We fit out tractors that pull semi-trailers. The air and electric lines behind the cab sag onto the catwalk, chafe and get caught in turns, so we need a wall-mounted cable trainer that holds them up and follows the trailer.

1. Volume: 3,000 a year. Cost to us: 160 dollars at most, complete.
2. Mounting: on the rack behind the cab, about 1.8 m above the catwalk, with four 5/16 in bolts. Rack holes are 104 mm apart across, in rows at 0, 75 and 160 mm height. On some racks the lowest pair is 66 mm apart.
3. Room: 350 mm high and 400 mm out from the rack, not counting the lines and what hangs with them.
4. Travel: the lines must be able to draw out at least 1.9 m.
5. Lift: a light set of lines (8 kg) must be lifted all the way home. A heavy set (15 kg) may hang up to 1.35 m below home.
6. Strength: 1.5 times the heavy set, hanging, without lasting bend.
7. Turning: it must follow the lines at least 40° to each side, and stop without a steel-on-steel knock. A sideways drag of 150 N at the end of that swing should leave no lasting bend.
8. Lines: a bundle up to 45 mm across, held at two places, fitted without tools and not pinched.
9. Life: 100,000 turns drawing out about 0.7 m each, in rain, road salt and road vibration, from -20 to 60 °C.
10. Repair: a worn cable must be changeable with hand tools. The lifting mechanism must come off as one unit of at most 3.5 kg.

The maker is a sheet-metal and welding shop. It can't cast or forge, and tooling must pay back at this volume.

## Design

**What the lines ask for**

The heavy set weighs 15 kg × 9.81 = 147 N. With slings, clip and some margin I rate the unit at 178 N, so the structure must carry 1.5 × 178 = 267 N. The light set needs 78 N plus its fittings at the home position, after friction. The side drag of 150 N acts at the arm's end, so every millimetre of reach costs hinge moment.

**Storing 1.9 m of travel in a 350 mm space**

| Option | At the brief's limits | Verdict |
|---|---|---|
| Counterweight | needs 1.9 m of fall, or a pulley block and a multiple of the weight | no room |
| Extension spring and pulley block | 150 mm of stretch needs about 13:1, so 13 × 147 N = 1.9 kN | heavy frame, much friction |
| Strip spring inside a cable drum | 5.5 turns, all within the drum | chosen |

The cable winds at a radius of 63 mm, which is 396 mm a turn. The drum turns 1,965°, or 5.46 turns, and pays out 2,161 mm.

The spring is stainless strip, 47 × 1 mm and about 5.7 m long. I estimate 114 N at home, 178 N at 1,160 mm and 212 N fully out, with about 1.5 turns left before it is solid. Friction should leave about 100 N at home. Full pull means 212 N × 0.063 m = 13.4 N m, and a strip stress of 6 × 13,400 / (47 × 1²) = 1,710 MPa. That calls for 301 strip of 2,000 MPa or more, which at 1 mm thick must be agreed with the mill.

**Following the trailer**

| Option | Why it wins or loses |
|---|---|
| Fixed reel, wide cable mouth | at 40° the cable drags over an edge on every turn |
| Fixed reel, swivelling sheave | the cable must run down a hollow pivot, an extra turned part low in the spray |
| Whole reel on an upright hinge | the cable stays in the sheave's plane; flat plate and tube are enough. Chosen |

The reel is tilted 45°. The drum's axis then lies only 102 mm from the hinge, while the cable hangs 222 mm out. The sheave turns the cable through about 41°, so that it hangs straight down, and rainwater runs to the low end of the channel, away from the cable slot.

**Hinge and bracket**

Five tubes, 19 mm across, mesh on a 3/8 in stainless bolt: three on the arm and two on the web. Hanging load and reel weight give 267 × 0.222 + 4 = 63 N m. The web's tubes are 65 mm apart, so each carries 63 / 0.065 = 970 N. The arm's outer tubes load the bolt with 480 N at 32 mm, about 181 MPa in bending. Oil-bronze bushes leave 0.1 mm of play.

A sloping gusset ties web to wall plate. Its two horns meet polyurethane blocks on the arm at 45° each way. The side drag gives 150 × 0.222 = 33 N m; I take 35 N m. The horns press about 21 mm from the axis, so a block sees 1.7 kN. Arm and web are 8 mm plate: in 5 mm I estimate local yielding from 19 to 25 N m, at the arm's top tube and the web's top relief, while 8 mm is in bending good for 19 × (8 / 5)² = 49 N m.

**Keeping the cable in its groove**

The drum's groove has a pitch of 2.8 mm and lies about the sheave's plane, so the cable enters within about 4° of its groove. The sheave's tread is 31.6 mm, 13 times the 2.4 mm rope. A keeper pin sits 1.2 mm off the sheave's rim, half a rope, so a slack cable can't escape. The same pin stops the rubber bumper on the cable, and so holds the spring's preload.

**Holding the hoses**

Two polyester slings, 50 mm wide, go round the bundle in a girth hitch. Load tightens it, no tool is needed, and the width spreads the pressure. Welded D-rings join the slings to a spring clip.

**Changing a cable with the spring locked**

The reel comes off with two bolts, and the hood with two more. The drum is wound by notches in its rim and locked by a 5 mm rod through both arbor supports. The rod passes 2.3 mm above the channel's side. The cable's swaged ball goes in from outside, through a keyhole in the drum. The cable is then eased in as in step 6 of the assembly.

**Pieces and processes at 3,000 a year**

Machined aluminium drums would strain the price, so the drum is moulded. The bracket is flat plate, which needs no dedicated tools.

| Pieces | Material | Process and what it asks |
|---|---|---|
| Wall plate, web, gusset, arm, cheeks, guide base | S355, 4 and 5 mm; arm and web 8 mm | laser cut, welded, painted black; holes at least as wide as the plate is thick, narrower ones drilled |
| Hinge tubes | S355 | sawn, drilled, welded, reamed in line |
| Channel | S355, 3 mm | laser, press brake; holes clear of the bends |
| Arbor supports | S355, 2 mm | laser, press brake, zinc |
| Housing, drum, lid | PA6-GF30 | injection moulded; draft, even walls, slides for groove and keyhole |
| Stop blocks, bumper | TPU, EPDM | moulded |
| Arbor | 11SMnPb30 | turned and milled; a 9 mm square at each end |
| Sheave | stainless 303 | turned |
| Spring | stainless 301 | ends softened by heat and hooked, the rest coiled cold |

Bought: bushes, bolts, pins, rope, thimble, sleeve, clip, D-rings and webbing. The drum runs on PTFE-lined bronze bushes, which don't swell in the wet.

**Order of assembly**

1. Weld the bracket, arm and guide; ream and coat.
2. Press in the hinge bushes, fit the stop blocks and join the hinge.
3. Put dowel, arbor and greased spring into the drum and screw on the lid.
4. Screw the arbor between its supports; bolt the guide to the channel, then the supports, since the drum covers one of the guide's bolts.
5. Pin the sheave, fit the keeper, reeve the cable and crimp its eye.
6. Clamp the channel to the bench, wind and lock the drum, hook in the ball, hold the cable's eye taut on a line round a post, draw the rod and ease the bumper to its pin; left loose, the cable would whip in at 212 N.
7. Bolt on the hood with its drains downhill, then bolt the reel to the arm. Clip on the slings.

**Check against the brief**

| Need | Verdict |
|---|---|
| 1. Volume and cost | volume met: laser cutting and moulding suit 3,000 a year; cost not shown: pieces, labour and the moulds' payback must be priced against 160 dollars before release, though flat plate, standard hardware and a moulded drum serve it |
| 2. Mounting | met: eight 10 mm holes cover both rack patterns |
| 3. Room | met: about 308 mm high and 322 mm out at the worst swing, without the hanging cable end |
| 4. Travel | met: 2,161 mm |
| 5. Lift | to be tested: estimates are 100 N at home, and the heavy set about 1.1 m down |
| 6. Hanging strength | to be tested: I expect it to hold 267 N, with about 181 MPa in the hinge bolt; the reel bolt holes, which the cable's offset from the arm twists by 267 × 0.0415 = 11 N m, must first be worked out with their backing |
| 7. Swing | met: 45° each way, onto polyurethane |
| 7. Side drag | missed: arm and web are good for 49 N m, but I estimate that a reel bolt hole yields locally somewhere from 19 to 25 N m, against 33 N m. A backing for the bolt hole is still to be designed: its thickness and spread beside the hood, and a longer reel bolt if it is over 2.9 mm thick |
| 8. Lines | met for two slings, fitted by hand; a 45 mm bundle is 141 mm round and the doubled loop about 195 mm long, which leaves 54 mm for the hitch; to be tested for that fit and for pinching under load |
| 9. Life, weather, vibration | to be tested, once the strip's maker has confirmed 100,000 strokes between about 1,400 and 1,610 MPa, which is 0.7 m drawn out from the heavy set's 1.1 m |
| 10. Cable change | to be tested with hand tools |
| 10. Unit mass | missed: about 3.9 kg, of which the strip is 2.1 kg. The other parts must lose at least 0.4 kg: channel and supports, 0.9 kg in steel, would save 0.9 × (1 − 2.7 / 7.85) = 0.6 kg in aluminium as thick. That is dearer and softer, so the bolt holes and the arbor's square seats must be checked in it |

**Trade-offs, and risks still open**

- While the cable still pays out, only a pull far off the truck's axis, about 55° or more on the worse side, as the cable runs 45.5 mm beside the hinge, reaches the yielding load. An ordinary turn stays short of that load, but the bolt hole needs its backing all the same.
- Under 35 N m the blocks give about 3 mm at the horns' tips, and the swing grows to about 51°.
- The strip is highly stressed. I expect the order of 10,000 full strokes, and the 100,000 only on part strokes. A longer strip would leave the spring too few turns in this drum, so if the strip falls short on 0.7 m strokes, the drum must grow with it.
- The heavy set isn't lifted home.
- A pull that leans out more than about 28° from the vertical bends the rope round the fixed keeper pin, and wears it there. A roller on that pin is still to be designed.
- The hinge must stay free: if it seizes, road shaking could crack the web. A wire lanyard from arm to wall plate must then catch arm, reel and lines; its strength isn't settled yet.

**Open points**

Release must wait for these, which the model that follows doesn't yet have:

- the lanyard
- the backing for the reel bolt hole
- the keeper pin's roller
- the lighter reel, as 3.5 kg is the buyer's limit

design.py (build123d, millimetres) builds the pieces and their assembly, and ends with product, the parts list, where each made piece names the folder of its shop programs. Its other words: bodies: what moves as one, the first standing still; joins: how the copies of a body hold; joints: a tree, each at 0 in the pose drawn; stops: copies that meet at the end of a range; couples: gears, screws, belts and cables; springs: their two ends; cables: drawn only; order: each copy with the way it comes from, and how far; show: about six seconds of the product at work; stands: false if it is held, hung or bolted down; mounted: what a wall, door or bench holds; slack: loose by nature, but captive; slings: cloth or cord fast to two bodies; carries: the load of its use; yearly: how many are made in a year; spec: the ratings, loads, sizes and flows of such a product. Part 1 of 2:

FILE: design.py
"""Spring retractor for tractor-trailer lines on a hinged wall bracket: 178 N, 2134 mm of cable."""
from itertools import combinations
from math import copysign, cos, degrees, pi, radians, sin, sqrt, tan

from build123d import *


# Bought hardware. Bolts: thread, pitch, across flats, head height, nut height. Bushes: bore, outside, length, flange, its thickness.
UNC38, UNC14 = (9.525, 25.4 / 16, 14.3, 6, 11.5), (6.35, 25.4 / 20, 11.1, 4, 8)
HINGE_BOLT_L, HINGE_THREAD_L, REEL_BOLT_L, LONG_BOLT_L, SHORT_BOLT_L, WASHER_T = 177.8, 31.75, 25.4, 22.2, 19.05, 1.6
HINGE_BUSH = (9.65, 12.74, 12.7, 17.5, 2.4)  # pressed in on a sizing mandrel, which leaves the bore 9.62
SHEAVE_BUSH = (6.45, 9.56, 9.5, 12.7, 1.6)  # likewise, to 6.42
DRUM_BUSH = (12.07, 14, 9, 20, 1)  # metal-backed, so that it neither swells in the wet nor outgrows its nylon hub
ARBOR_SCREW, LID_SCREW = (6, 1, 10, 14, 1.5), (2.5, -1.1, 8, 4.7, 1.1)  # thread, pitch, length, head, its height
PIN_D, PIN_HEAD, PIN_GRIP, PIN_GROOVE, E_CLIP_T, ROPE = 6.35, 9.5, 31.75, 5.33, 0.64, 2.4

# Bracket: the hinge's axis is z, and the lower reel bolt is at z = 0.
PLATE_T, LEAF_T, SWING = 5, 8, 45  # the hinge's leaves are the arm and the web
WALL_X, WALL_W, WALL_TOP, WALL_BOTTOM = 73, 140, 73, -142
WALL_HOLES, WALL_HOLE = [(52, 44.5), (52, -40.5), (52, -115.5), (33, -115.5)], 10  # for 5/16 in bolts
KNUCKLE_D, KNUCKLE_L, KNUCKLE_BORE, HINGE_BOTTOM, HINGE_FLOAT = 19, 27.5, 12.7, -71, 0.7
KNUCKLE_GAPS = [2 * HINGE_BUSH[4] + HINGE_FLOAT, 2 * HINGE_BUSH[4]] * 2  # the arm sits on the web's upper flanges
KNUCKLE_Z = [HINGE_BOTTOM + i * KNUCKLE_L + sum(KNUCKLE_GAPS[:i]) for i in range(5)]
HINGE_TOP, LEAF_X, RELIEF_X, LAND_R = KNUCKLE_Z[-1] + KNUCKLE_L, 12, 17.5, 2.4
GUSSET_SLOPE, GUSSET_W, HORN_REACH, NOTCH_R = 24, 116, 29, 17
GUSSET_WINDOW = [(-14, 11), (-14, 36), (-62, 18), (-62, 11)]
ARM_CORNERS = [(-LEAF_X, HINGE_BOTTOM), (-LEAF_X, 112), (-69, 136.5), (-196, 132), (-212.5, 115.5), (-26, HINGE_BOTTOM)]
ARM_WINDOWS = [[(-174, 110.5), (-120, 57), (-61.5, 116)], [(-38.5, 111), (-106, 43), (-82.5, 19.5), (-38.5, 19.5)]]
BLOCK_CORNERS, BLOCK_SCREW = [(-32, 92), (-15, 92), (-12, 112), (-29.5, 119.5)], (-23, 98.5)
BLOCK_T, BLOCK_POCKET = 8, 5.5  # nut and head lie sunk, and below the horns' path
BLOCK_PEG, PEG_D, PEG_L = (-23.5, 110), 4, 2
BEAD_LEG, LONG_BEAD, SHORT_BEAD, STITCH_Z = 4.5, 50, 26, (-116, -21, 50)  # fillet welds

# Reel: the drum's axis is z, and x runs down the channel.
TILT, BOLT_MID, BOLT_PITCH, BOLT_Y, BOLT_HOLE = 45, (-135.5, 57.5), 162, -48, 10.3
SHEET_T, BEND_R, FLOOR_Y, BASE_HOLE = 3, 3.5, -70, 7
CHANNEL_L, CHANNEL_W, CHANNEL_TOP = 188, 83, -38.5
UNDER_Y = FLOOR_Y - SHEET_T
FOOT_X, SUPPORT_BOLTS, GUIDE_BOLTS = 83.5, (-45, 53), (-45, -22)
HOUSING_R, HOUSING_W, HOUSING_WALL, HOUSING_EDGE, DRAFT = 69, 67, 2, 4, 1
FOOT_W, FOOT_T, CROWN_L, CROWN_W, BAND_R, BAND_DEPTH = 46, 4, 71, 44, (49, 61), 0.5
DRAIN_Z, DRAIN_W, DRAIN_H = 27, 6, 5
SUPPORT_T, SUPPORT_R, SUPPORT_GAP, SUPPORT_ENDS, SUPPORT_EAR, SUPPORT_TOE, SUPPORT_WINDOW = 2, 2, 55, (-52, 61), 14, 22, 60
SUPPORT_KNEES = (-52, -24)  # the higher one carries the locking rod's hole
ARBOR_D, JOURNAL_D, SQUARE, KEY_PLAY, TAP_DEPTH, DRILL_DEPTH = 25, 11.9, 9, 0.25, 12, 16
WIND_R, FLANGE_R, BARREL_R, BORE_R, DRUM_GAP, DRUM_T, DRUM_DRAFT = 63, 65.3, 62.7, 59, 48, 2.3, 0.5
HUB_D, SEAT_D, SPIGOT_L, LUG_R, LUG_D, LUG_L, PILOT_D = 17.5, 13.9, 0.8, 62.3, 6, 7.5, 2
LOCK_R, LOCK_D, LOCK_ANGLE = 65.4, 5.3, -31  # a 5 mm rod, put in over the channel's far flange through both supports and the drum's notches, holds the wound spring
GROOVE_D, WRAP_PITCH, WRAP_START = 2.5, 2.8, -8.3  # the wraps lie evenly about the sheave's plane, within about 4 degrees of their groove
RAMP_AT, RAMP_R, RAMP_ANGLE, RAMP_TILT, BALL_D, KEYHOLE_Y, RIB = 12, 12.5, 70, 3, 6.4, -7.5, (7, 4.4, 22)  # the rope's anchor
# The spring pulls 114 N at the stop, 178 N at 1160 mm and 212 N at full travel, 1.5 turns short of solid.
STRIP_W, STRIP_T, STRIP_STRAIN, WOUND_PITCH = 47, 1, 0.0097, 1.04
HOOK_R, HOOK_L, HOOK_ANGLE, SLOT_W, CURL_R, DOWEL_D, DOWEL_L, DOWEL_ANGLE = 1.5, 7, 165, 1.2, 2.75, 4, 52, -18
FIRST_R, HALF_TURNS, OPEN_HALVES, SPREAD = (ARBOR_D + STRIP_T) / 2 + 0.05, 48, 20, (7.2, 13.1)
EYE_GAP = 0.3  # between the spring's outer eye and the drum's bore
SPRING_RADII = [*(FIRST_R + 0.68 * i + SPREAD[i % 2] * min(i / OPEN_HALVES, 1) for i in range(HALF_TURNS)), BORE_R - EYE_GAP - STRIP_T / 2]  # at each half turn, cable fully in
HOOK_AT = Vector(FIRST_R - HOOK_R, 0).rotate(Axis.Z, HOOK_ANGLE - 90)
SPRING_START = (HOOK_AT.X - HOOK_L, HOOK_AT.Y - HOOK_R)
SLOT_END, SLOT_Y, LIP_END = SPRING_START[0] - 0.4, SPRING_START[1] - SLOT_W / 2, HOOK_AT.X + 0.2
DRUM_W, HUB_L, MOUTH_Z = DRUM_GAP + 2 * DRUM_T, DRUM_BUSH[2] - DRUM_BUSH[4], DRUM_GAP / 2 + SPIGOT_L
MOUTH_R = BORE_R + (DRUM_GAP + SPIGOT_L) * tan(radians(DRUM_DRAFT))
ARBOR_L, BODY_L = SUPPORT_GAP + 2 * SUPPORT_T - 0.4, DRUM_W - 2 * HUB_L - 0.6  # short of the supports' outer faces, so that its screws clamp them
DOWEL_AT = tuple(Vector(SPRING_RADII[-1] - CURL_R, CURL_R - (DOWEL_D + STRIP_T) / 2).rotate(Axis.Z, DOWEL_ANGLE))[:2]  # it bears in the bottom of the spring's eye
ARBOR_ANGLE = -90
DRUM_ANGLE = ARBOR_ANGLE + HOOK_ANGLE - 90 - DOWEL_ANGLE
DRUM_TURN = 5 * 360 + 180 - DRUM_ANGLE - RAMP_AT  # until the last wrap is off
WRAPS, TRAVEL = DRUM_TURN / 360, radians(DRUM_TURN) * WIND_R
CHANNEL_HOLES = sorted({-FOOT_X, *SUPPORT_BOLTS, *GUIDE_BOLTS, FOOT_X})
CABLE_SLOT = (-57.5, 8, 32)  # place, width, length

# Guide, in the reel's frame.
GUIDE_ENDS, GUIDE_W, GUIDE_T, CHEEK_GAP, PIN_HOLE = (-52, -9), 41, 4, 23, 6.8
ROOT_Y = UNDER_Y - GUIDE_T
CHEEK_CORNERS = [(-44.5, ROOT_Y), (-70.5, -139), (-30.5, -118.5), (-12.5, ROOT_Y)]
TAB_X, TAB_L, TAB_PLAY = -29, 28, 0.3  # each cheek's tab is welded into the base from behind, and ground flush
SHEAVE_AT, KEEPER_AT = (-39.5, -106.5), (-56.5, -124)
SHEAVE_D, SHEAVE_W, TREAD_D, GROOVE_W, SHEAVE_BORE = 40, 19, 31.6, 15, 9.525

# Cable end and slings.
LEAN, BUMPER_D, BUMPER_L, SLEEVE_L, EYE_R, EYE_DROP = 22, 18, 14, 31, 6.6, 66
THIMBLE_T, THIMBLE_FLANK, THIMBLE_TAPER = 0.8, 14.5, 17
FENDER = (3.8, 19, 1.2)
SLEEVE_TOP = -BUMPER_L - FENDER[2]
CLIP_D, CLIP_L, CLIP_R, CLIP_YAW, GATE_L = 8, 83, (16, 10.5), -20, 22
CLIP_SPAN = CLIP_L - CLIP_D - sum(CLIP_R)
CLIP_TAPER = degrees((CLIP_R[0] - CLIP_R[1]) / CLIP_SPAN)
RING_WIRE, RING_R, RING_CORNER = 4.8, 21, 7
STRAP_W, STRAP_T, LAYER, SEAM_L, TAG = 50, 1.5, 1.9, 50, (43, 36, 0.4)
GATHERS = [(56, 16, 32), (308, 75, 20)]  # place, reach, width: the whole webbing bunches in the ring and doubles over in the hitch, and is as much thicker there
FOLD_R, JOG, JOG_R = (RING_WIRE + STRAP_T * STRAP_W / GATHERS[0][2]) / 2, 10, 10
JOG_L = (FOLD_R * cos(radians(JOG)) - LAYER - JOG_R * (1 - cos(radians(JOG)))) / sin(radians(JOG))
SEAM_FLAT = SEAM_L - (JOG_R + FOLD_R) * sin(radians(JOG)) - JOG_L * cos(radians(JOG))
STRAP_FOLDS = [  # flat before it, skew, angle, middle radius: over the ring, then the girth hitch
    (SEAM_FLAT, 0, JOG, JOG_R), (JOG_L, 0, -180 - 2 * JOG, FOLD_R), (JOG_L, 0, JOG, JOG_R),
    (SEAM_FLAT + 14, 25, 95, 7), (8.6, 35, 40, 8), (22.5, 4, 46, 14), (12.3, -18, 72.5, 12), (4, -22, 55, 48), (6.9, -10, 58, 29),
    (11, 29, 110, 30), (4.5, 25, 39.9, 16), (7.5, 15, 16, 12), (10.8, -3, 23.5, 11), (24, -20, 137, 9), (12.2, 0, 10.3, 9)]
STRAP_END, SEAM_W, SEAM_Z = 64, 42, (5 - SEAM_L, 30 - SEAM_L)
SEAM_CORNERS = [Vector(side * SEAM_W / 2, -LAYER - STRAP_T / 2, z) for side in (-1, 1) for z in SEAM_Z]
SLING_POSES = [((2.8, -4, -67), (-54, 29, 2)), ((-0.7, 1.5, -68.3), (-8, -7, -2))]

# Places.
BRACKET = Pos(0, 0, 223)
REEL = BRACKET * Pos(BOLT_MID[0], (LEAF_T + CHANNEL_W) / 2, BOLT_MID[1]) * Rot(90, 0, -TILT) * Pos(0, -BOLT_Y)
GUSSET = BRACKET * Pos(WALL_X, 0, WALL_TOP) * Rot(0, GUSSET_SLOPE, 0) * Pos(0, 0, -PLATE_T)
CABLE_END = Pos((REEL * Pos(*KEEPER_AT)).position) * Rot(0, LEAN, 0) * Pos((PIN_D + ROPE) / 2 + 0.2, 0, -PIN_D / 2)
CLIP = Pos((CABLE_END * Pos(ROPE / 2, 0, -EYE_DROP)).position) * Pos(0, 0, (ROPE + CLIP_D) / 2 + THIMBLE_T - EYE_R) * Rot(0, 0, CLIP_YAW)
GATE = Pos(0, 0, -CLIP_R[0] - CLIP_SPAN) * Rot(CLIP_TAPER, 0, 0) * Pos(0, -CLIP_R[1], 8)  # the gate's rivet; z runs up the gate
SLINGS = [CLIP * Pos(at) * Rot(*turn) * Pos(0, 0, -RING_R - RING_CORNER) for at, turn in SLING_POSES]
STRAP_START = Location(Plane((0, -LAYER, -SEAM_L), x_dir=(0, 0, 1), z_dir=(0, -1, 0)))
FLOOR = Plane((0, FLOOR_Y, 0), x_dir=(1, 0, 0), z_dir=(0, 1, 0))  # the channel's, in the reel's frame
ARBOR, DRUM = REEL * Rot(0, 0, ARBOR_ANGLE), REEL * Rot(0, 0, DRUM_ANGLE)
FIRST_WRAP = Rot(0, 0, RAMP_AT) * Pos(0, 0, WRAP_START)  # in the drum's frame
RAMP = FIRST_WRAP * Pos(WIND_R - RAMP_R, 0) * Rot(RAMP_TILT, 0, 0)  # the middle of the rope's bend down to its ball
BALL_AT = (RAMP * Rot(0, 0, -RAMP_ANGLE) * Pos(RAMP_R, 0)).position
CENTRED_ON = (Align.CENTER, Align.CENTER, Align.MIN)
CENTRED_UNDER = (Align.CENTER, Align.CENTER, Align.MAX)


def corners_at(sketch, *points):
    return [sketch.vertices().sort_by_distance((*p, 0))[0] for p in points]


def circles_at(part, z, smallest, largest):
    return part.edges().filter_by_position(Axis.Z, z - 0.01, z + 0.01).filter_by(GeomType.CIRCLE).filter_by(lambda e: smallest < e.radius < largest)


def plate(outline, thickness):
    with BuildPart() as part:
        extrude(outline, thickness)
    return part.part


# ---- Bracket

def wall_plate_outline():
    with BuildSketch() as outline:
        with Locations((0, (WALL_TOP + WALL_BOTTOM) / 2)):
            RectangleRounded(WALL_W, WALL_TOP - WALL_BOTTOM, 6)
        with Locations([(side * y, z) for y, z in WALL_HOLES for side in (1, -1)]):
            Circle(WALL_HOLE / 2, mode=Mode.SUBTRACT)
    return outline.sketch


def make_wall_plate():
    return plate(wall_plate_outline(), PLATE_T)


def hinge_edge(side, knuckles):
    """Lands for a leaf's knuckles, and the reliefs that clear the bushes' flanges."""
    with BuildSketch() as lands:
        with Locations([(side * (KNUCKLE_D + RELIEF_X * 2) / 4, z + KNUCKLE_L / 2) for z in knuckles]):
            Rectangle(RELIEF_X - KNUCKLE_D / 2, KNUCKLE_L)
    with BuildSketch() as reliefs:
        for z, gap in zip(KNUCKLE_Z[1:], KNUCKLE_GAPS):
            with Locations((0, z - gap / 2)):
                SlotOverall(2 * RELIEF_X, gap)
    return lands.sketch, reliefs.sketch


def web_outline():
    under_gusset = lambda x: (x, WALL_TOP + (WALL_X - x) * tan(radians(GUSSET_SLOPE)) - PLATE_T / cos(radians(GUSSET_SLOPE)))
    slope = [(LEAF_X, -92), (64, WALL_BOTTOM)]
    lands, reliefs = hinge_edge(1, KNUCKLE_Z[1::2])
    with BuildSketch() as outline:
        Polygon(*slope, (WALL_X, WALL_BOTTOM), under_gusset(WALL_X), under_gusset(LEAF_X), align=None)
        fillet(corners_at(outline, *slope), 5)
        add(lands)
        add(reliefs, mode=Mode.SUBTRACT)
    return outline.sketch


def make_web():
    return plate(web_outline(), LEAF_T)


def gusset_outline():
    """Its two horns meet the stop blocks, and end the swing."""
    flat = lambda x: (x - WALL_X) / cos(radians(GUSSET_SLOPE)) + PLATE_T * tan(radians(GUSSET_SLOPE))  # along the underside
    horn = [Vector(-reach, LEAF_T / 2 + BLOCK_T).rotate(Axis.Z, -SWING) for reach in (HORN_REACH, LEAF_X)]
    with BuildSketch() as outline:
        Polygon((0, 0), (0, GUSSET_W / 2), *[(flat(p.X), p.Y) for p in horn], (flat(0), 0), align=None)
        with BuildSketch(mode=Mode.SUBTRACT) as window:
            Polygon(*GUSSET_WINDOW, align=None)
            fillet(window.vertices(), 3)
        mirror(about=Plane.XZ)
        with Locations((flat(0), 0)):  # lets a socket down to the hinge bolt
            Circle(NOTCH_R, mode=Mode.SUBTRACT)
    return outline.sketch


def make_gusset():
    return plate(gusset_outline(), PLATE_T)


def arm_outline():
    lands, reliefs = hinge_edge(-1, KNUCKLE_Z[::2])
    with BuildSketch() as outline:
        Polygon(*ARM_CORNERS, align=None)
        fillet(corners_at(outline, *ARM_CORNERS[1:]), 6)
        add(lands)
        fillet(corners_at(outline, (-LEAF_X, HINGE_TOP)), LAND_R)  # no notch where the top knuckle pulls on the leaf
        add(reliefs, mode=Mode.SUBTRACT)
        for corners in ARM_WINDOWS:
            with BuildSketch(mode=Mode.SUBTRACT) as window:
                Polygon(*corners, align=None)
                fillet(window.vertices(), 7)
        with Locations(Pos(*BOLT_MID) * Rot(0, 0, -TILT)), GridLocations(BOLT_PITCH, 0, 2, 1):
            Circle(BOLT_HOLE / 2, mode=Mode.SUBTRACT)
        with Locations(BLOCK_SCREW):
            Circle(2.5, mode=Mode.SUBTRACT)
        with Locations(BLOCK_PEG):
            Circle(PEG_D / 2 + 0.5, mode=Mode.SUBTRACT)
    return outline.sketch


def make_arm():
    return plate(arm_outline(), LEAF_T)


def make_knuckle():
    with BuildPart() as part:
        Cylinder(KNUCKLE_D / 2, KNUCKLE_L, align=CENTRED_ON)
        Hole(KNUCKLE_BORE / 2)
    return part.part


def make_stop_block(side=1):
    """Polyurethane buffer on a face of the arm: the near one holds the nut, the far one the screw's head."""
    with BuildPart() as part:
        with BuildSketch() as outline:
            Polygon(*BLOCK_CORNERS, align=None)
            fillet(outline.vertices(), 2)
            with Locations(BLOCK_SCREW):
                Circle(2.1, mode=Mode.SUBTRACT)
        extrude(amount=side * BLOCK_T)
        with BuildSketch(Plane.XY.offset(side * BLOCK_T)), Locations(BLOCK_SCREW):
            RegularPolygon(3.6, 6, major_radius=False, rotation=10) if side > 0 else Circle(4.3)
        extrude(amount=-side * BLOCK_POCKET, mode=Mode.SUBTRACT)
        with BuildSketch(), Locations(BLOCK_PEG):  # keeps it from turning on its screw
            Circle(PEG_D / 2)
        extrude(amount=-side * PEG_L)
    return part.part


def make_far_stop_block():
    return make_stop_block(-1)


# ---- Reel

def make_channel():
    with BuildPart() as part:
        with BuildSketch(Plane.ZY):
            RectangleRounded(CHANNEL_W, -2 * UNDER_Y, BEND_R + SHEET_T)
            RectangleRounded(CHANNEL_W - 2 * SHEET_T, -2 * FLOOR_Y, BEND_R, mode=Mode.SUBTRACT)
            split(bisect_by=Plane.XZ.offset(-CHANNEL_TOP))
        extrude(amount=CHANNEL_L / 2, both=True)
        fillet(part.edges().filter_by(Axis.Z).group_by(Axis.Y)[-1], SHEET_T)
        with Locations((0, BOLT_Y)), GridLocations(BOLT_PITCH, 0, 2, 1):
            Hole(BOLT_HOLE / 2)
        with BuildSketch(FLOOR):
            with Locations([(x, 0) for x in CHANNEL_HOLES]):
                Circle(BASE_HOLE / 2)
            with Locations((CABLE_SLOT[0], 0)):
                SlotOverall(CABLE_SLOT[2], CABLE_SLOT[1], rotation=90)
        extrude(amount=-SHEET_T, mode=Mode.SUBTRACT)
    return part.part


def housing_body(inset):
    """The hood's outside, or with inset its inside. It draws toward +y."""
    r, w, lean = HOUSING_R - inset, HOUSING_W / 2 - inset, tan(radians(DRAFT))
    tangent = Vector(r, 0).rotate(Axis.Z, DRAFT)
    base = tangent.X + (tangent.Y - FLOOR_Y) * lean
    with BuildPart() as body:
        with BuildSketch():
            with BuildLine():
                Polyline(tangent, (base, FLOOR_Y), (-base, FLOOR_Y), (-tangent.X, tangent.Y))
                ThreePointArc(tangent, (0, r), (-tangent.X, tangent.Y))
            make_face()
        extrude(amount=HOUSING_W, both=True)
        for side in (1, -1):
            split(bisect_by=Plane((0, 0, side * w), z_dir=(0, -lean, -side)))
        fillet([e for e in body.edges() if abs(e.center().Z) > 1 and e.center().Y > FLOOR_Y + 1], HOUSING_EDGE - inset)
        with BuildPart() as crown:
            with BuildSketch(Plane.XZ.offset(-(r + 0.5))):
                RectangleRounded(CROWN_L - 2 * inset, CROWN_W - 2 * inset, 3.5 - inset)
            extrude(amount=20, taper=-2)
            if not inset:
                fillet(crown.edges().group_by(Axis.Y)[-1], 1.5)
        if not inset:
            fillet(body.edges(Select.NEW), 0.8)
    return body.part


def housing_outside():
    with BuildPart() as part:
        with BuildSketch(FLOOR):
            RectangleRounded(CHANNEL_L, FOOT_W, 2)
        extrude(amount=FOOT_T, taper=DRAFT)
        with Locations(FLOOR), GridLocations(2 * FOOT_X, 0, 2, 1):
            Hole(BASE_HOLE / 2)
        add(housing_body(0))
        fillet(part.edges(Select.NEW).filter_by(Axis.Z), 1.5)
        with BuildPart(mode=Mode.SUBTRACT):  # a sunk band on each face
            with BuildSketch(Pos(0, 0, HOUSING_W / 2) * Rot(-DRAFT, 0, 0)):
                Circle(BAND_R[1])
                Circle(BAND_R[0], mode=Mode.SUBTRACT)
            extrude(amount=BAND_DEPTH, both=True)
            mirror(about=Plane.XY)
    return part.part


def drains():
    """A notch in the hood's rim each side of its lower foot, where water gathers on the tilted channel."""
    with BuildPart() as notches:
        with BuildSketch(FLOOR), Locations((HOUSING_R, 0)), GridLocations(0, 2 * DRAIN_Z, 1, 2):
            Rectangle(4 * HOUSING_WALL, DRAIN_W)
        extrude(amount=DRAIN_H, taper=3)
        fillet(notches.edges().filter_by(Axis.X).group_by(Axis.Y)[-1], HOUSING_WALL)
    return notches.part


def make_housing():
    with BuildPart() as part:
        add(housing_outside())
        add(housing_body(HOUSING_WALL), mode=Mode.SUBTRACT)
        add(drains(), mode=Mode.SUBTRACT)
    return part.part

def support_leg(root):
    """A support's leg from its bend at y = root, with the square that keys the arbor and the hole for the locking rod."""
    left, right, left_knee, right_knee = *SUPPORT_ENDS, *SUPPORT_KNEES
    with BuildSketch() as leg:
        Polygon((left, root), (right, root), (right, right_knee), (SUPPORT_EAR, SUPPORT_EAR), (-SUPPORT_EAR, SUPPORT_EAR), (left, left_knee), align=None)
        fillet(leg.vertices().filter_by(lambda v: v.Y > root + 1), 10)
        RectangleRounded(SQUARE + KEY_PLAY, SQUARE + KEY_PLAY, 1, mode=Mode.SUBTRACT)
        with PolarLocations(LOCK_R, 1, LOCK_ANGLE):
            Circle(LOCK_D / 2, mode=Mode.SUBTRACT)
    return leg.sketch


def support_foot(slotted):
    """A support's two feet up to their bend on the +y side. The lower ones slide under the upper, round the bolts."""
    reach = SUPPORT_GAP / 2 - SUPPORT_R
    with BuildSketch() as foot:
        with Locations((sum(SUPPORT_ENDS) / 2, (reach - SUPPORT_TOE) / 2)):
            Rectangle(SUPPORT_ENDS[1] - SUPPORT_ENDS[0], reach + SUPPORT_TOE)
        Rectangle(SUPPORT_WINDOW, SUPPORT_GAP, mode=Mode.SUBTRACT)  # clears the drum, its rope and the guide's bolt
        with Locations([(x, -SUPPORT_TOE * slotted) for x in SUPPORT_BOLTS]):
            SlotCenterToCenter(2 * SUPPORT_TOE, BASE_HOLE, rotation=90, mode=Mode.SUBTRACT) if slotted else Circle(BASE_HOLE / 2, mode=Mode.SUBTRACT)
    return foot.sketch

def support(underside, slotted):
    """An angle that carries one end of the arbor, with its leg on the -z side."""
    root, reach = underside + SUPPORT_T + SUPPORT_R, SUPPORT_GAP / 2 - SUPPORT_R
    with BuildPart() as part:
        with BuildSketch(FLOOR.offset(underside - FLOOR_Y)):
            add(support_foot(slotted))
        extrude(amount=SUPPORT_T)
        revolve(part.faces().group_by(Axis.Z)[0], Axis((0, root, -reach), (1, 0, 0)), 90)
        with BuildSketch(Plane.XY.offset(-SUPPORT_GAP / 2)):
            add(support_leg(root))
        extrude(amount=-SUPPORT_T)
    return part.part


def make_far_support():
    return support(FLOOR_Y + SUPPORT_T, False)


def make_near_support():
    return mirror(support(FLOOR_Y, True), Plane.XY)


def make_arbor():
    """A square and a screw at each end tie it to both supports. The spring's hook folds back round the lip over its slot."""
    with BuildPart() as part:
        Cylinder(JOURNAL_D / 2, ARBOR_L)
        chamfer(part.edges().filter_by(GeomType.CIRCLE), 0.3)
        Cylinder(ARBOR_D / 2, BODY_L)
        for side in (1, -1):
            with BuildSketch(Plane.XY.offset(side * SUPPORT_GAP / 2)):
                Circle(JOURNAL_D)
                Rectangle(SQUARE, SQUARE, mode=Mode.SUBTRACT)
            extrude(amount=side * SUPPORT_T, mode=Mode.SUBTRACT)
            with Locations(Plane((0, 0, side * ARBOR_L / 2), z_dir=(0, 0, side))):
                Cylinder(ARBOR_SCREW[0] / 2, TAP_DEPTH, align=CENTRED_UNDER, mode=Mode.SUBTRACT)
                Cylinder((ARBOR_SCREW[0] - ARBOR_SCREW[1]) / 2, DRILL_DEPTH, align=CENTRED_UNDER, mode=Mode.SUBTRACT)
        for x, height in ((SLOT_END, SLOT_W), (LIP_END, ARBOR_D)):
            with Locations((x, SLOT_Y)):
                Box(ARBOR_D, height, BODY_L, align=(Align.MIN, Align.MIN, Align.CENTER), mode=Mode.SUBTRACT)
    return part.part


def spring_bends():
    """Angle and radius of each bend after the inner hook's straight: the hook, the coils, the eye round the dowel."""
    coils = [(180, (a + b) / 2) for a, b in zip(SPRING_RADII, SPRING_RADII[1:])]
    return [(HOOK_ANGLE, HOOK_R), *coils, (190, CURL_R)]


def make_power_spring():
    with BuildPart() as part:
        with BuildSketch():
            with BuildLine():
                for side in (STRIP_T / 2, -STRIP_T / 2):
                    edge = PolarLine(Vector(SPRING_START) + (0, side), HOOK_L, 0)
                    for angle, radius in spring_bends():
                        edge = JernArc(edge @ 1, edge % 1, radius - side, angle)
                Line(Vector(SPRING_START) + (0, STRIP_T / 2), Vector(SPRING_START) - (0, STRIP_T / 2))
                Line(edge @ 1, edge @ 1 + (edge % 1).rotate(Axis.Z, 90) * STRIP_T)
            make_face()
        extrude(amount=STRIP_W / 2, both=True)
    return part.part


def drum_side(side):
    """An end wall with the bush's hub, the notches for hook spanner and locking rod, and the hole for the spring's pin."""
    with BuildPart() as part:
        with BuildSketch(Plane.XY.offset(side * DRUM_GAP / 2)):
            Circle(FLANGE_R)
            with PolarLocations(LOCK_R, 4, 45):
                Circle(LOCK_D / 2, mode=Mode.SUBTRACT)
            with Locations(DOWEL_AT):
                Circle((DOWEL_D - 0.05) / 2, mode=Mode.SUBTRACT)
        extrude(amount=side * DRUM_T)
        with BuildSketch(Plane.XY.offset(side * DRUM_GAP / 2)):
            Circle(HUB_D / 2)
        extrude(amount=HUB_L - DRUM_T, dir=(0, 0, -side), taper=DRAFT)
        fillet(circles_at(part, side * DRUM_GAP / 2, SEAT_D / 2, HUB_D), 0.4)
        Hole(SEAT_D / 2)
    return part.part


def drum_bore():
    with BuildPart() as bore, Locations((0, 0, -DRUM_GAP / 2)):
        Cone(BORE_R, MOUTH_R, DRUM_GAP + SPIGOT_L, align=CENTRED_ON)
    return bore.part


def drum_blank():
    """The cup, with lugs for the lid's screws and the rib that the rope's ball bears on."""
    with BuildPart() as part:
        with Locations((0, 0, -DRUM_GAP / 2)):
            Cylinder(BARREL_R, DRUM_GAP + SPIGOT_L, align=CENTRED_ON)
        with BuildPart() as lugs, Locations((0, 0, MOUTH_Z)):
            with PolarLocations(LUG_R, 4):
                Cylinder(LUG_D / 2, LUG_L + LUG_D / 2, align=CENTRED_UNDER)
            fillet(lugs.edges().group_by(Axis.Z)[0], LUG_D / 2 - 0.2)
        add(drum_bore(), mode=Mode.SUBTRACT)
        add(drum_side(-1))
        fillet(circles_at(part, -DRUM_GAP / 2, BORE_R - 1, BORE_R + 1), 0.5)
        with BuildSketch(Plane.XY.offset(-DRUM_GAP / 2)), Locations((BORE_R + 1, BALL_D / 2 - 0.3)):
            RectangleRounded(*RIB[:2], 0.8, align=(Align.MAX, Align.MIN))
        extrude(amount=RIB[2], taper=DRAFT)
        with Locations((0, 0, MOUTH_Z)), PolarLocations(LUG_R, 4):
            Cylinder(PILOT_D / 2, LUG_L, align=CENTRED_UNDER, mode=Mode.SUBTRACT)
    return part.part


def wraps(diameter, turns):
    """A round section wound along the rope's helix."""
    with BuildPart() as part:
        with BuildLine():
            Helix(WRAP_PITCH, turns * WRAP_PITCH, WIND_R)
        with BuildSketch(Plane.XZ), Locations((WIND_R, 0)):
            Circle(diameter / 2)
        sweep(is_frenet=True)
    return FIRST_WRAP * part.part


def make_drum():
    """A helical groove lays the rope. Its ball goes in from outside, through a keyhole that ramps up into the groove."""
    groove, half = wraps(GROOVE_D, 1), GROOVE_D / 2 + 0.05
    with BuildPart() as ramp:
        with BuildSketch(Plane.XZ):
            Polygon((RAMP_R - half, -half), (RAMP_R + 9, -half - 0.5), (RAMP_R + 9, half + 0.5), (RAMP_R - half, half), align=None)
        revolve(axis=Axis.Z, revolution_arc=RAMP_ANGLE + 1)
    with BuildPart() as part:
        add(drum_blank())
        for turn in range(int(WRAPS) + 1):
            add(Pos(0, 0, turn * WRAP_PITCH) * groove, mode=Mode.SUBTRACT)
        add(RAMP * Rot(0, 0, -RAMP_ANGLE) * ramp.part, mode=Mode.SUBTRACT)
        with BuildSketch(Plane.YZ.offset(BALL_AT.X)), Locations((KEYHOLE_Y, BALL_AT.Z)):
            Circle(BALL_D / 2 + 0.2)
        extrude(amount=10, taper=-DRAFT, mode=Mode.SUBTRACT)
    return part.part


def make_drum_lid():
    with BuildPart() as part:
        add(drum_side(1))
        with BuildSketch(Plane.XY.offset(MOUTH_Z)):  # leaves a spigot, which centres it in the drum
            Circle(FLANGE_R + 1)
            Circle(MOUTH_R - 0.1, mode=Mode.SUBTRACT)
        extrude(amount=-SPIGOT_L, mode=Mode.SUBTRACT)
        with Locations((0, 0, DRUM_W / 2)), PolarLocations(LUG_R, 4):
            CounterSinkHole(LID_SCREW[0] / 2 + 0.1, LID_SCREW[3] / 2, counter_sink_angle=90)
    return part.part


def make_cable():
    """The wraps on the drum, and the tail that ramps in through the barrel to its swaged ball."""
    with BuildLine() as tail:
        CenterArc((0, 0), RAMP_R, 0, -RAMP_ANGLE)
    with BuildPart() as part:
        add(wraps(ROPE, WRAPS))
        with BuildSketch(FIRST_WRAP * Plane.XZ.location), Locations((WIND_R, 0)):
            Circle(ROPE / 2)
        sweep(path=RAMP * tail.line)
        with Locations(BALL_AT):
            Sphere(BALL_D / 2)
    return part.part


# ---- Guide

def guide_base_outline():
    with BuildSketch() as outline:
        with Locations((sum(GUIDE_ENDS) / 2, 0)):
            RectangleRounded(GUIDE_ENDS[1] - GUIDE_ENDS[0], GUIDE_W, 2)
        with Locations([(x, 0) for x in GUIDE_BOLTS]):
            Circle(BASE_HOLE / 2, mode=Mode.SUBTRACT)
        with Locations((TAB_X, 0)), GridLocations(0, CHEEK_GAP + GUIDE_T - TAB_PLAY, 1, 2):
            Rectangle(TAB_L + TAB_PLAY, GUIDE_T + TAB_PLAY, mode=Mode.SUBTRACT)
    return outline.sketch


def make_guide_base():
    return plate(guide_base_outline(), GUIDE_T)


def cheek_outline():
    with BuildSketch() as outline:
        Polygon(*CHEEK_CORNERS, align=None)
        fillet(corners_at(outline, CHEEK_CORNERS[1]), 7)
        fillet(corners_at(outline, CHEEK_CORNERS[2]), 12)
        with Locations((TAB_X, ROOT_Y)):
            Rectangle(TAB_L, GUIDE_T - 0.5, align=(Align.CENTER, Align.MIN))
        with Locations(SHEAVE_AT, KEEPER_AT):
            Circle(PIN_HOLE / 2, mode=Mode.SUBTRACT)
    return outline.sketch


def make_cheek():
    return plate(cheek_outline(), GUIDE_T)


def make_sheave():
    with BuildPart() as part:
        Cylinder(SHEAVE_D / 2, SHEAVE_W)
        chamfer(part.edges().filter_by(GeomType.CIRCLE), 0.4)
        with BuildSketch(Plane.XZ):
            with BuildLine():
                groove = ThreePointArc((SHEAVE_D / 2, GROOVE_W / 2), (TREAD_D / 2, 0), (SHEAVE_D / 2, -GROOVE_W / 2))
                Line(groove @ 0, groove @ 1)
            make_face()
        revolve(axis=Axis.Z, mode=Mode.SUBTRACT)
        Hole(SHEAVE_BORE / 2)
    return part.part


# ---- Cable end and slings

def make_bumper():
    with BuildPart() as part:
        Cylinder(BUMPER_D / 2, BUMPER_L, align=CENTRED_UNDER)
        fillet(part.edges().sort_by(Axis.Z)[-1], 3)
        Hole(ROPE / 2 - 0.1)
    return part.part


def eye_path():
    """The rope's way round the thimble: down one flank, round the bow and up the other."""
    with BuildLine(Plane.XZ) as path:
        bow = CenterArc((ROPE / 2 + 0.05, -EYE_DROP), EYE_R, 180 - THIMBLE_TAPER, 180 + 2 * THIMBLE_TAPER)
        Line(bow @ 0 - (bow % 0) * THIMBLE_FLANK, bow @ 0)
        Line(bow @ 1, bow @ 1 + (bow % 1) * THIMBLE_FLANK)
    return Wire(sorted(path.edges(), key=lambda edge: edge.center().X))


def make_cable_eye():
    """The rope's end: down through bumper and sleeve, round the thimble and back into the sleeve."""
    neck, back, eye = SLEEVE_TOP - SLEEVE_L, ROPE + 0.1, eye_path()
    with BuildPart() as part:
        with BuildLine():
            start = Line((0, 0, 0), (0, 0, neck))
            Spline(start @ 1, eye @ 0, tangents=(start % 1, eye % 0))
            add(eye)
            Spline(eye @ 1, (back, 0, neck), tangents=(eye % 1, (0, 0, 1)))
            Line((back, 0, neck), (back, 0, SLEEVE_TOP - 1))
        with BuildSketch():
            Circle(ROPE / 2)
        sweep()
    return part.part


def make_thimble():
    eye = eye_path()
    with BuildPart() as part:
        with BuildSketch(Plane(eye @ 0, x_dir=(0, 1, 0), z_dir=eye % 0)):
            Circle(ROPE / 2 + THIMBLE_T)
            Circle(ROPE / 2 + 0.02, mode=Mode.SUBTRACT)
            split(bisect_by=Plane.XZ, keep=Keep.BOTTOM)
        sweep(path=eye)
    return part.part


def make_sleeve():
    with BuildPart() as part:
        with BuildSketch(Plane.XY.offset(SLEEVE_TOP)), Locations((ROPE / 2 + 0.05, 0)):
            with GridLocations(ROPE + 0.1, 0, 2, 1):
                Circle(2.3)
            SlotCenterToCenter(ROPE + 0.1, ROPE, mode=Mode.SUBTRACT)
        extrude(amount=-SLEEVE_L)
    return part.part


def gate_room(play):
    """The gate's length of the clip's bar: a scarf at the nose, a fork at the rivet."""
    with BuildPart() as room:
        with BuildSketch(Plane.YZ):
            Polygon((-5, -4 - play), (0, -4 - play), (5, -4 - 12 * play), (5, GATE_L + 4), (-5, GATE_L - 1), align=None)
        extrude(amount=5, both=True)
        with Locations((0, 0, -2)):
            Box(3.2 - play, 12 - 8 * play, 12 - 8 * play, mode=Mode.SUBTRACT)
        Cylinder(1.3 - play / 4, 12, rotation=(0, 90, 0), mode=Mode.SUBTRACT)
    return room.part


def make_clip():
    with BuildPart() as part:
        with BuildLine(Plane.YZ):
            top = CenterArc((0, -CLIP_R[0]), CLIP_R[0], -CLIP_TAPER, 180 + 2 * CLIP_TAPER)
            bottom = CenterArc((0, -CLIP_R[0] - CLIP_SPAN), CLIP_R[1], 180 + CLIP_TAPER, 180 - 2 * CLIP_TAPER)
            Line(top @ 1, bottom @ 0)
            Line(bottom @ 1, top @ 0)
        with BuildSketch(Plane.XZ):
            Circle(CLIP_D / 2)
        sweep()
        add(GATE * gate_room(0.2), mode=Mode.SUBTRACT)
        with Locations(GATE):
            Cylinder(1.25, CLIP_D + 1.6, rotation=(0, 90, 0))
    return part.part


def make_clip_gate():
    with BuildPart() as part:
        Cylinder(CLIP_D / 2, 4 * GATE_L)
        add(gate_room(0), mode=Mode.INTERSECT)
    return part.part


def make_d_ring():
    with BuildPart() as part:
        with BuildLine(Plane.XZ):
            wire = Line((0, 0), (RING_R - RING_CORNER, 0))
            for angle, radius in ((90, RING_CORNER), (180, RING_R), (90, RING_CORNER)):
                wire = JernArc(wire @ 1, wire % 1, radius, angle)
            Line(wire @ 1, (0, 0))
        with BuildSketch(Plane.YZ):
            Circle(RING_WIRE / 2)
        sweep()
    return part.part


def strap_section(along, skew):
    width = STRAP_W - sum((STRAP_W - least) * cos(pi / 2 * min(abs(along - at) / reach, 1)) ** 2 for at, reach, least in GATHERS)
    return Face.make_rect(width / cos(radians(skew)), STRAP_T * STRAP_W / width)


def strap_runs():
    """Flats and folds in turn, each a list of lines across the strap: distance along it, skew, place."""
    along, place = 0, STRAP_START
    runs = [[(0, 0, place)]]
    for flat, skew, angle, radius in STRAP_FOLDS:
        along, place = along + flat, place * Pos(flat, 0) * Rot(0, 0, -skew)
        length, r = radius * radians(abs(angle)) / cos(radians(skew)), copysign(radius, angle)
        fold = [(along + length * k / 8, skew, place * Pos(0, length * k / 8 * sin(radians(skew)), r) * Rot(0, -angle * k / 8, 0) * Pos(0, 0, -r)) for k in range(9)]
        runs[-1].append(fold[0])
        runs += [fold, [fold[-1]]]
        along, place = along + length, fold[-1][2] * Rot(0, 0, skew)
    runs[-1].append((along + STRAP_END, 0, place * Pos(STRAP_END, 0)))
    return runs


def make_strap():  # the soft loop as a run of flats and rolled folds
    with BuildPart() as part:
        for run in strap_runs():
            loft([place * Plane.YZ.location * strap_section(along, skew) for along, skew, place in run], clean=False)
        with Locations((0, 0, sum(SEAM_Z) / 2)):  # the seam makes one of the three layers, and shuts the ring's eye
            Box(SEAM_W, 2 * LAYER, SEAM_Z[1] - SEAM_Z[0])
    return part.part


def tag_outline():
    with BuildSketch() as outline:
        RectangleRounded(*TAG[:2], 0.5)
    return outline.sketch


def make_tag():
    return plate(tag_outline(), TAG[2])


# ---- Standard parts

def hexagon(across, height):
    with BuildPart() as part:
        Cylinder(across / sqrt(3), height, align=CENTRED_ON)
        chamfer(part.edges().filter_by(GeomType.CIRCLE), across * 0.04, across * 0.04)
        with BuildSketch():
            RegularPolygon(across / 2, 6, major_radius=False)
        extrude(amount=height, mode=Mode.INTERSECT)
    return part.part


def make_bolt(size, length):
    d, _, across, head, _ = size
    with BuildPart() as part:
        Cylinder(d / 2, length, align=CENTRED_UNDER)
        chamfer(part.edges().sort_by(Axis.Z)[0], d / 10)
        add(hexagon(across, head))
    return part.part


def make_lock_nut(size, flange=0):
    d, _, across, _, height = size
    with BuildPart() as part:
        Cylinder(across * 0.47, height, align=CENTRED_ON)
        fillet(part.edges().sort_by(Axis.Z)[-1], d / 8)
        add(hexagon(across, height * 0.7))
        if flange:
            Cylinder(flange / 2, 1.2, align=CENTRED_ON)
            with Locations((0, 0, 1.2)):
                Cone(flange / 2, across / 2 - 0.5, 1.6, align=CENTRED_ON)
        Hole(d / 2)
    return part.part


def make_washer(bore, outside, thickness=WASHER_T):
    with BuildPart() as part:
        Cylinder(outside / 2, thickness, align=CENTRED_ON)
        Hole(bore / 2)
    return part.part


def make_bush(bore, outside, length, flange, flange_t):
    with BuildPart() as part:
        Cylinder(flange / 2, flange_t, align=CENTRED_ON)
        Cylinder(outside / 2, length - flange_t, align=CENTRED_UNDER)
        chamfer([part.edges().sort_by(Axis.Z)[i] for i in (0, -1)], 0.3)
        Hole(bore / 2)
    return part.part


def make_clevis_pin():
    with BuildPart() as part:
        Cylinder(PIN_HEAD / 2, 2, align=CENTRED_ON)
        Cylinder(PIN_D / 2, PIN_GRIP + PIN_D / 2, align=CENTRED_UNDER)
        chamfer([part.edges().sort_by(Axis.Z)[i] for i in (0, -1)], 0.4)
        with Locations((0, 0, -PIN_GRIP - E_CLIP_T - 0.1)):
            add(make_washer(PIN_GROOVE, PIN_HEAD, E_CLIP_T + 0.1), mode=Mode.SUBTRACT)
    return part.part


def make_e_clip():
    with BuildPart() as part:
        add(make_washer(PIN_GROOVE, 13.4, E_CLIP_T))
        with Locations((5, 0)):
            Box(10, 4.6, 2, mode=Mode.SUBTRACT)
    return part.part


def make_block_screw():
    with BuildPart() as part:
        Cylinder(3.5, 4, align=CENTRED_ON)
        Cylinder(2, 20, align=CENTRED_UNDER)
        with BuildSketch(Plane.XY.offset(4)):
            RegularPolygon(1.5, 6, major_radius=False)
        extrude(amount=-2.2, mode=Mode.SUBTRACT)
    return part.part


def make_arbor_screw():
    d, _, length, head, height = ARBOR_SCREW
    with BuildPart() as part:
        Cylinder(head / 2, height, align=CENTRED_ON)
        Cylinder(d / 2, length, align=CENTRED_UNDER)
        with BuildSketch(Plane.XY.offset(height)):
            RegularPolygon(1.5, 6, major_radius=False)
        extrude(amount=-2.5, mode=Mode.SUBTRACT)
    return part.part


def make_lid_screw():
    d, _, length, head, height = LID_SCREW
    with BuildPart() as part:
        Cone(d / 2, head / 2, height, align=CENTRED_UNDER)
        Cylinder(d / 2, length, align=CENTRED_UNDER)
        with BuildSketch():
            RegularPolygon(0.9, 6, major_radius=False)
        extrude(amount=-1, mode=Mode.SUBTRACT)
    return part.part


def make_dowel():
    with BuildPart() as part:
        Cylinder(DOWEL_D / 2, DOWEL_L, align=CENTRED_ON)
    return part.part


def make_bead(length):
    """A fillet weld along z, in the corner between the faces x = 0 and y = 0."""
    with BuildPart() as part:
        Cylinder(BEAD_LEG, length)
        fillet(part.edges().filter_by(GeomType.CIRCLE), 3)
        Box(BEAD_LEG, BEAD_LEG, length, align=(Align.MIN, Align.MIN, Align.CENTER), mode=Mode.INTERSECT)
    return part.part


if __name__ == "__main__":
    FLIP, UP, DOWN = Rot(180, 0, 0), Rot(-90, 0, 0), Rot(90, 0, 0)
    LEAF = BRACKET * DOWN
    BLOCK_SEAT = LEAF_T / 2 + BLOCK_T - BLOCK_POCKET
    BOLT_SEAT = HINGE_TOP + HINGE_BUSH[4]
    knuckle, hinge_bush, drum_bush, sheave_bush = make_knuckle(), make_bush(*HINGE_BUSH), make_bush(*DRUM_BUSH), make_bush(*SHEAVE_BUSH)

    cheek, pin, e_clip, ring, strap, tag = make_cheek(), make_clevis_pin(), make_e_clip(), make_d_ring(), make_strap(), make_tag()
    reel_bolt, reel_nut = make_bolt(UNC38, REEL_BOLT_L), make_lock_nut(UNC38, 21)
    long_bolt, short_bolt, base_nut, base_washer = make_bolt(UNC14, LONG_BOLT_L), make_bolt(UNC14, SHORT_BOLT_L), make_lock_nut(UNC14), make_washer(6.7, 12.7)
    arbor_screw, lid_screw = make_arbor_screw(), make_lid_screw()
    support_seats = [REEL * Pos(x, FLOOR_Y + 2 * SUPPORT_T) * UP for x in SUPPORT_BOLTS]
    reel_bolts = [REEL * Pos(side * BOLT_PITCH / 2, BOLT_Y, CHANNEL_W / 2) for side in (-1, 1)]

    feet = [REEL * Pos(x, FLOOR_Y + FOOT_T) * UP for x in (-FOOT_X, FOOT_X)]
    tails = [REEL * Pos(x, ROOT_Y if x in GUIDE_BOLTS else UNDER_Y) * DOWN for x in CHANNEL_HOLES]
    pins = [REEL * Pos(*at, CHEEK_GAP / 2 + GUIDE_T) for at in (SHEAVE_AT, KEEPER_AT)]
    long_bead, short_bead = make_bead(LONG_BEAD), make_bead(SHORT_BEAD)
    stitches = [BRACKET * Pos(WALL_X, side * LEAF_T / 2, z) * Rot(0, 0, 135 - 45 * side) for z in STITCH_Z for side in (-1, 1)]
    gusset_seams = [GUSSET * Pos(-SHORT_BEAD / 2 - BEAD_LEG, side * LEAF_T / 2) * Rot(0, 90, 45 * side - 45) for side in (-1, 1)]
    cheek_seams = [REEL * Pos(CHEEK_CORNERS[-1][0] - SHORT_BEAD / 2, ROOT_Y, side * (CHEEK_GAP / 2 + GUIDE_T)) * Rot(0, 90, -135 - 45 * side) for side in (-1, 1)]
    assembly = Compound(children=[
        BRACKET * Pos(WALL_X, 0) * Location(Plane.YZ) * make_wall_plate(),  # Wall plate-1
        LEAF * Pos(0, 0, -LEAF_T / 2) * make_web(),  # Web-1
        GUSSET * make_gusset(),  # Gusset-1
        *[at * long_bead for at in stitches[:4]],  # Long weld
        *[at * short_bead for at in stitches[4:] + gusset_seams + cheek_seams],  # Short weld
        LEAF * Pos(0, 0, -LEAF_T / 2) * make_arm(),  # Arm-1
        *[BRACKET * Pos(0, 0, z) * knuckle for z in KNUCKLE_Z],  # Knuckle
        *[BRACKET * Pos(0, 0, z) * end * hinge_bush for z in KNUCKLE_Z for end in (FLIP, Pos(0, 0, KNUCKLE_L))],  # Hinge bush
        BRACKET * Pos(0, 0, BOLT_SEAT) * make_washer(10, 15.9),  # Hinge washer-1
        BRACKET * Pos(0, 0, BOLT_SEAT + WASHER_T) * make_bolt(UNC38, HINGE_BOLT_L),  # Hinge bolt-1
        BRACKET * Pos(0, 0, HINGE_BOTTOM - HINGE_BUSH[4]) * FLIP * make_lock_nut(UNC38),  # Hinge nut-1
        LEAF * Pos(0, 0, LEAF_T / 2) * make_stop_block(),  # Stop block-1
        LEAF * Pos(0, 0, -LEAF_T / 2) * make_far_stop_block(),  # Far stop block-1
        LEAF * Pos(*BLOCK_SCREW, -BLOCK_SEAT) * FLIP * make_block_screw(),  # Block screw-1
        LEAF * Pos(*BLOCK_SCREW, BLOCK_SEAT) * Rot(0, 0, 10) * make_lock_nut((4, 0.7, 7, 0, 5)),  # Block nut-1
        REEL * make_channel(),  # Channel-1
        *[at * Pos(0, 0, -SHEET_T) * FLIP * reel_bolt for at in reel_bolts],  # Reel bolt
        *[at * Pos(0, 0, LEAF_T) * Rot(0, 0, 15) * reel_nut for at in reel_bolts],  # Reel nut
        REEL * make_housing(),  # Housing-1
        REEL * make_near_support(),  # Near support-1
        REEL * make_far_support(),  # Far support-1
        *[at * Pos(0, 0, WASHER_T) * long_bolt for at in feet],  # Long bolt
        support_seats[0] * long_bolt,  # Long bolt-3
        support_seats[1] * long_bolt,  # Long bolt-4
        REEL * Pos(GUIDE_BOLTS[1], FLOOR_Y) * UP * short_bolt,  # Short bolt-1
        *[at * base_washer for at in tails + feet],  # Base washer
        *[at * Pos(0, 0, WASHER_T) * base_nut for at in tails],  # Base nut
        ARBOR * make_arbor(),  # Arbor-1
        *[REEL * end * Pos(0, 0, SUPPORT_GAP / 2 + SUPPORT_T) * arbor_screw for end in (FLIP, Pos())],  # Arbor screw
        ARBOR * make_power_spring(),  # Power spring-1
        DRUM * make_drum(),  # Drum-1
        DRUM * make_drum_lid(),  # Drum lid-1
        *[DRUM * Rot(0, 0, 90 * n) * Pos(LUG_R, 0, DRUM_W / 2) * lid_screw for n in range(4)],  # Lid screw
        *[DRUM * end * Pos(0, 0, DRUM_W / 2) * drum_bush for end in (FLIP, Pos())],  # Drum bush
        DRUM * Pos(*DOWEL_AT, -DOWEL_L / 2) * make_dowel(),  # Dowel-1
        DRUM * make_cable(),  # Cable-1
        REEL * Pos(0, UNDER_Y) * DOWN * make_guide_base(),  # Guide base-1
        *[REEL * Pos(0, 0, z) * cheek for z in (CHEEK_GAP / 2, -CHEEK_GAP / 2 - GUIDE_T)],  # Cheek
        REEL * Pos(*SHEAVE_AT) * make_sheave(),  # Sheave-1
        *[REEL * Pos(*SHEAVE_AT) * end * Pos(0, 0, SHEAVE_W / 2) * sheave_bush for end in (FLIP, Pos())],  # Sheave bush
        *[at * pin for at in pins],  # Clevis pin
        *[at * Pos(0, 0, -PIN_GRIP - E_CLIP_T - 0.05) * e_clip for at in pins],  # E-clip
        CABLE_END * make_bumper(),  # Bumper-1
        CABLE_END * Pos(0, 0, SLEEVE_TOP) * make_washer(*FENDER),  # Bumper washer-1
        CABLE_END * make_sleeve(),  # Sleeve-1
        CABLE_END * make_cable_eye(),  # Cable eye-1
        CABLE_END * make_thimble(),  # Thimble-1
        CLIP * make_clip(),  # Clip-1
        CLIP * GATE * make_clip_gate(),  # Clip gate-1
        *[at * ring for at in SLINGS],  # D-ring
        *[at * strap for at in SLINGS],  # Strap
        *[at * Pos(0, -STRAP_T / 2, 4 - SEAM_L - TAG[1] / 2) * DOWN * tag for at in SLINGS],  # Tag
    ])


def made(folder, material, finish):
    return {"folder": folder, "material": material, "finish": finish}


def bought(name, material, finish, **more):
    return {"bought": name, "material": material, "finish": finish, **more}


def thread(size, male, start, end):
    return [{"male": male, "d": size[0], "pitch": size[1], "from": [0, 0, start], "to": [0, 0, end]}]


def copies(name, *numbers):
    return [f"{name}-{n}" for n in numbers]


def point(place, *at):
    return list((place * Pos(*at)).position) if at else list(place.position)


def way(place, *along):
    return list((place * Pos(*along)).position - place.position)


def put(names, side=None, travel=None, **more):
    return {"put": [names] if isinstance(names, str) else names, **({"from": side, "travel": travel} if side else {}), **more}


def nuts(*numbers):
    return [put(copies(name, *numbers), UNDER, 20) for name in ("Base washer", "Base nut")]


NEAR, FAR, ABOVE, BELOW, OFF, UNDER = [0, -1, 0], [0, 1, 0], [0, 0, 1], [0, 0, -1], way(REEL, 0, 1, 0), way(REEL, 0, -1, 0)
ARM_KNUCKLES, WEB_KNUCKLES = copies("Knuckle", 1, 3, 5), copies("Knuckle", 2, 4)
WEB_WELDS, CHEEK_WELDS = copies("Long weld", 1, 2, 3, 4) + copies("Short weld", 1, 2, 3, 4), copies("Short weld", 5, 6)
LID_SCREWS = copies("Lid screw", 1, 2, 3, 4)
HANG = point(CABLE_END, -5.5, 0, -2)
ROPE_R = (TREAD_D + ROPE) / 2  # the rope's middle on the sheave
STEEL, STAINLESS, NYLON, BLACK = "structural steel S355", "stainless steel 304", "PA6-GF30", "black paint"
product = {
    "name": "Hinged line retractor",
    "yearly": 3000,
    "pieces": {
        **{name: made(name.lower().replace(" ", "_"), STEEL, BLACK) for name in ("Wall plate", "Web", "Gusset", "Arm", "Knuckle", "Channel", "Guide base", "Cheek")},
        "Stop block": made("stop_block", "TPU", "black plastic"),
        "Far stop block": made("far_stop_block", "TPU", "black plastic"),
        "Housing": made("housing", NYLON, "black plastic"),
        "Near support": made("near_support", STEEL, "zinc steel"),
        "Far support": made("far_support", STEEL, "zinc steel"),
        "Arbor": made("arbor", "free-cutting steel 11SMnPb30", "zinc steel"),
        "Power spring": made("power_spring", "stainless spring steel 301", "stainless steel"),  # the high-yield temper, 2000 MPa or more
        "Drum": made("drum", NYLON, "black plastic"),
        "Drum lid": made("drum_lid", NYLON, "black plastic"),
        "Sheave": made("sheave", "stainless steel 303", "stainless steel"),
        "Bumper": made("bumper", "rubber EPDM", "black rubber"),
        "Tag": made("tag", "fabric", "white fabric"),
        # Weld beads are no loose pieces: bought wire, melted into both plates and coated with them
        **{name: bought("MIG filler wire ER70S-6, laid as a fillet", "steel", BLACK) for name in ("Long weld", "Short weld")},
        "Hinge bush": bought("flanged oil-bronze bush 3/8 x 1/2 x 1/2 in", "sintered bronze", "bronze"),
        "Sheave bush": bought("flanged oil-bronze bush 1/4 x 3/8 x 3/8 in", "sintered bronze", "bronze"),
        "Drum bush": bought("flanged wrapped bush ISO 3547, 12 x 14 x 9, bronze-backed and PTFE-lined", "bronze", "bronze"),
        "Hinge bolt": bought("hex bolt 3/8-16 x 7 in", STAINLESS, "stainless steel", threads=thread(UNC38, True, HINGE_THREAD_L - HINGE_BOLT_L, -HINGE_BOLT_L)),
        "Hinge nut": bought("nylon-insert lock nut 3/8-16", STAINLESS, "stainless steel", threads=thread(UNC38, False, 0, UNC38[4])),
        "Hinge washer": bought("narrow washer 3/8 x 5/8 in", STAINLESS, "stainless steel"),
        "Reel bolt": bought("hex bolt 3/8-16 x 1 in, grade 5", "steel", "zinc steel", threads=thread(UNC38, True, 0, -REEL_BOLT_L)),
        "Reel nut": bought("nylon-insert flange lock nut 3/8-16", "steel", "zinc steel", threads=thread(UNC38, False, 0, UNC38[4])),
        "Long bolt": bought("hex bolt 1/4-20 x 7/8 in, grade 5", "steel", "zinc steel", threads=thread(UNC14, True, 0, -LONG_BOLT_L)),
        "Short bolt": bought("hex bolt 1/4-20 x 3/4 in, grade 5", "steel", "zinc steel", threads=thread(UNC14, True, 0, -SHORT_BOLT_L)),
        "Base nut": bought("nylon-insert lock nut 1/4-20", "steel", "zinc steel", threads=thread(UNC14, False, 0, UNC14[4])),
        "Base washer": bought("narrow washer 1/4 x 1/2 in", "steel", "zinc steel"),
        "Block screw": {"bought": "ISO4762 M4x20", "finish": "stainless steel"},
        "Block nut": {"bought": "ISO10511 M4", "finish": "stainless steel"},
        "Arbor screw": bought("wafer-head socket screw M6 x 10, with locking patch", "steel", "zinc steel", threads=thread(ARBOR_SCREW, True, 0, -ARBOR_SCREW[2])),
        "Lid screw": bought("countersunk thread-forming screw for plastics 2.5 x 8", STAINLESS, "stainless steel", threads=thread(LID_SCREW, True, -LID_SCREW[4], -LID_SCREW[2])),
        "Dowel": bought("grooved pin 4 x 52", STAINLESS, "stainless steel"),
        "Clevis pin": bought("grooved clevis pin 1/4 x 1 3/8 in", STAINLESS, "stainless steel"),
        "E-clip": bought("E-ring for a 1/4 in shaft", STAINLESS, "stainless steel", flexible=True),
        # Cable, Cable eye and the run between them are one flexible rope, which breaks at about 4 kN
        "Cable": bought("wire rope 7x19, 2.4 mm, with swaged ball", STAINLESS, "stainless steel"),
        "Cable eye": bought("wire rope 7x19, 2.4 mm", STAINLESS, "stainless steel"),
        "Thimble": bought("thimble for 2.4 mm wire rope", STAINLESS, "stainless steel"),
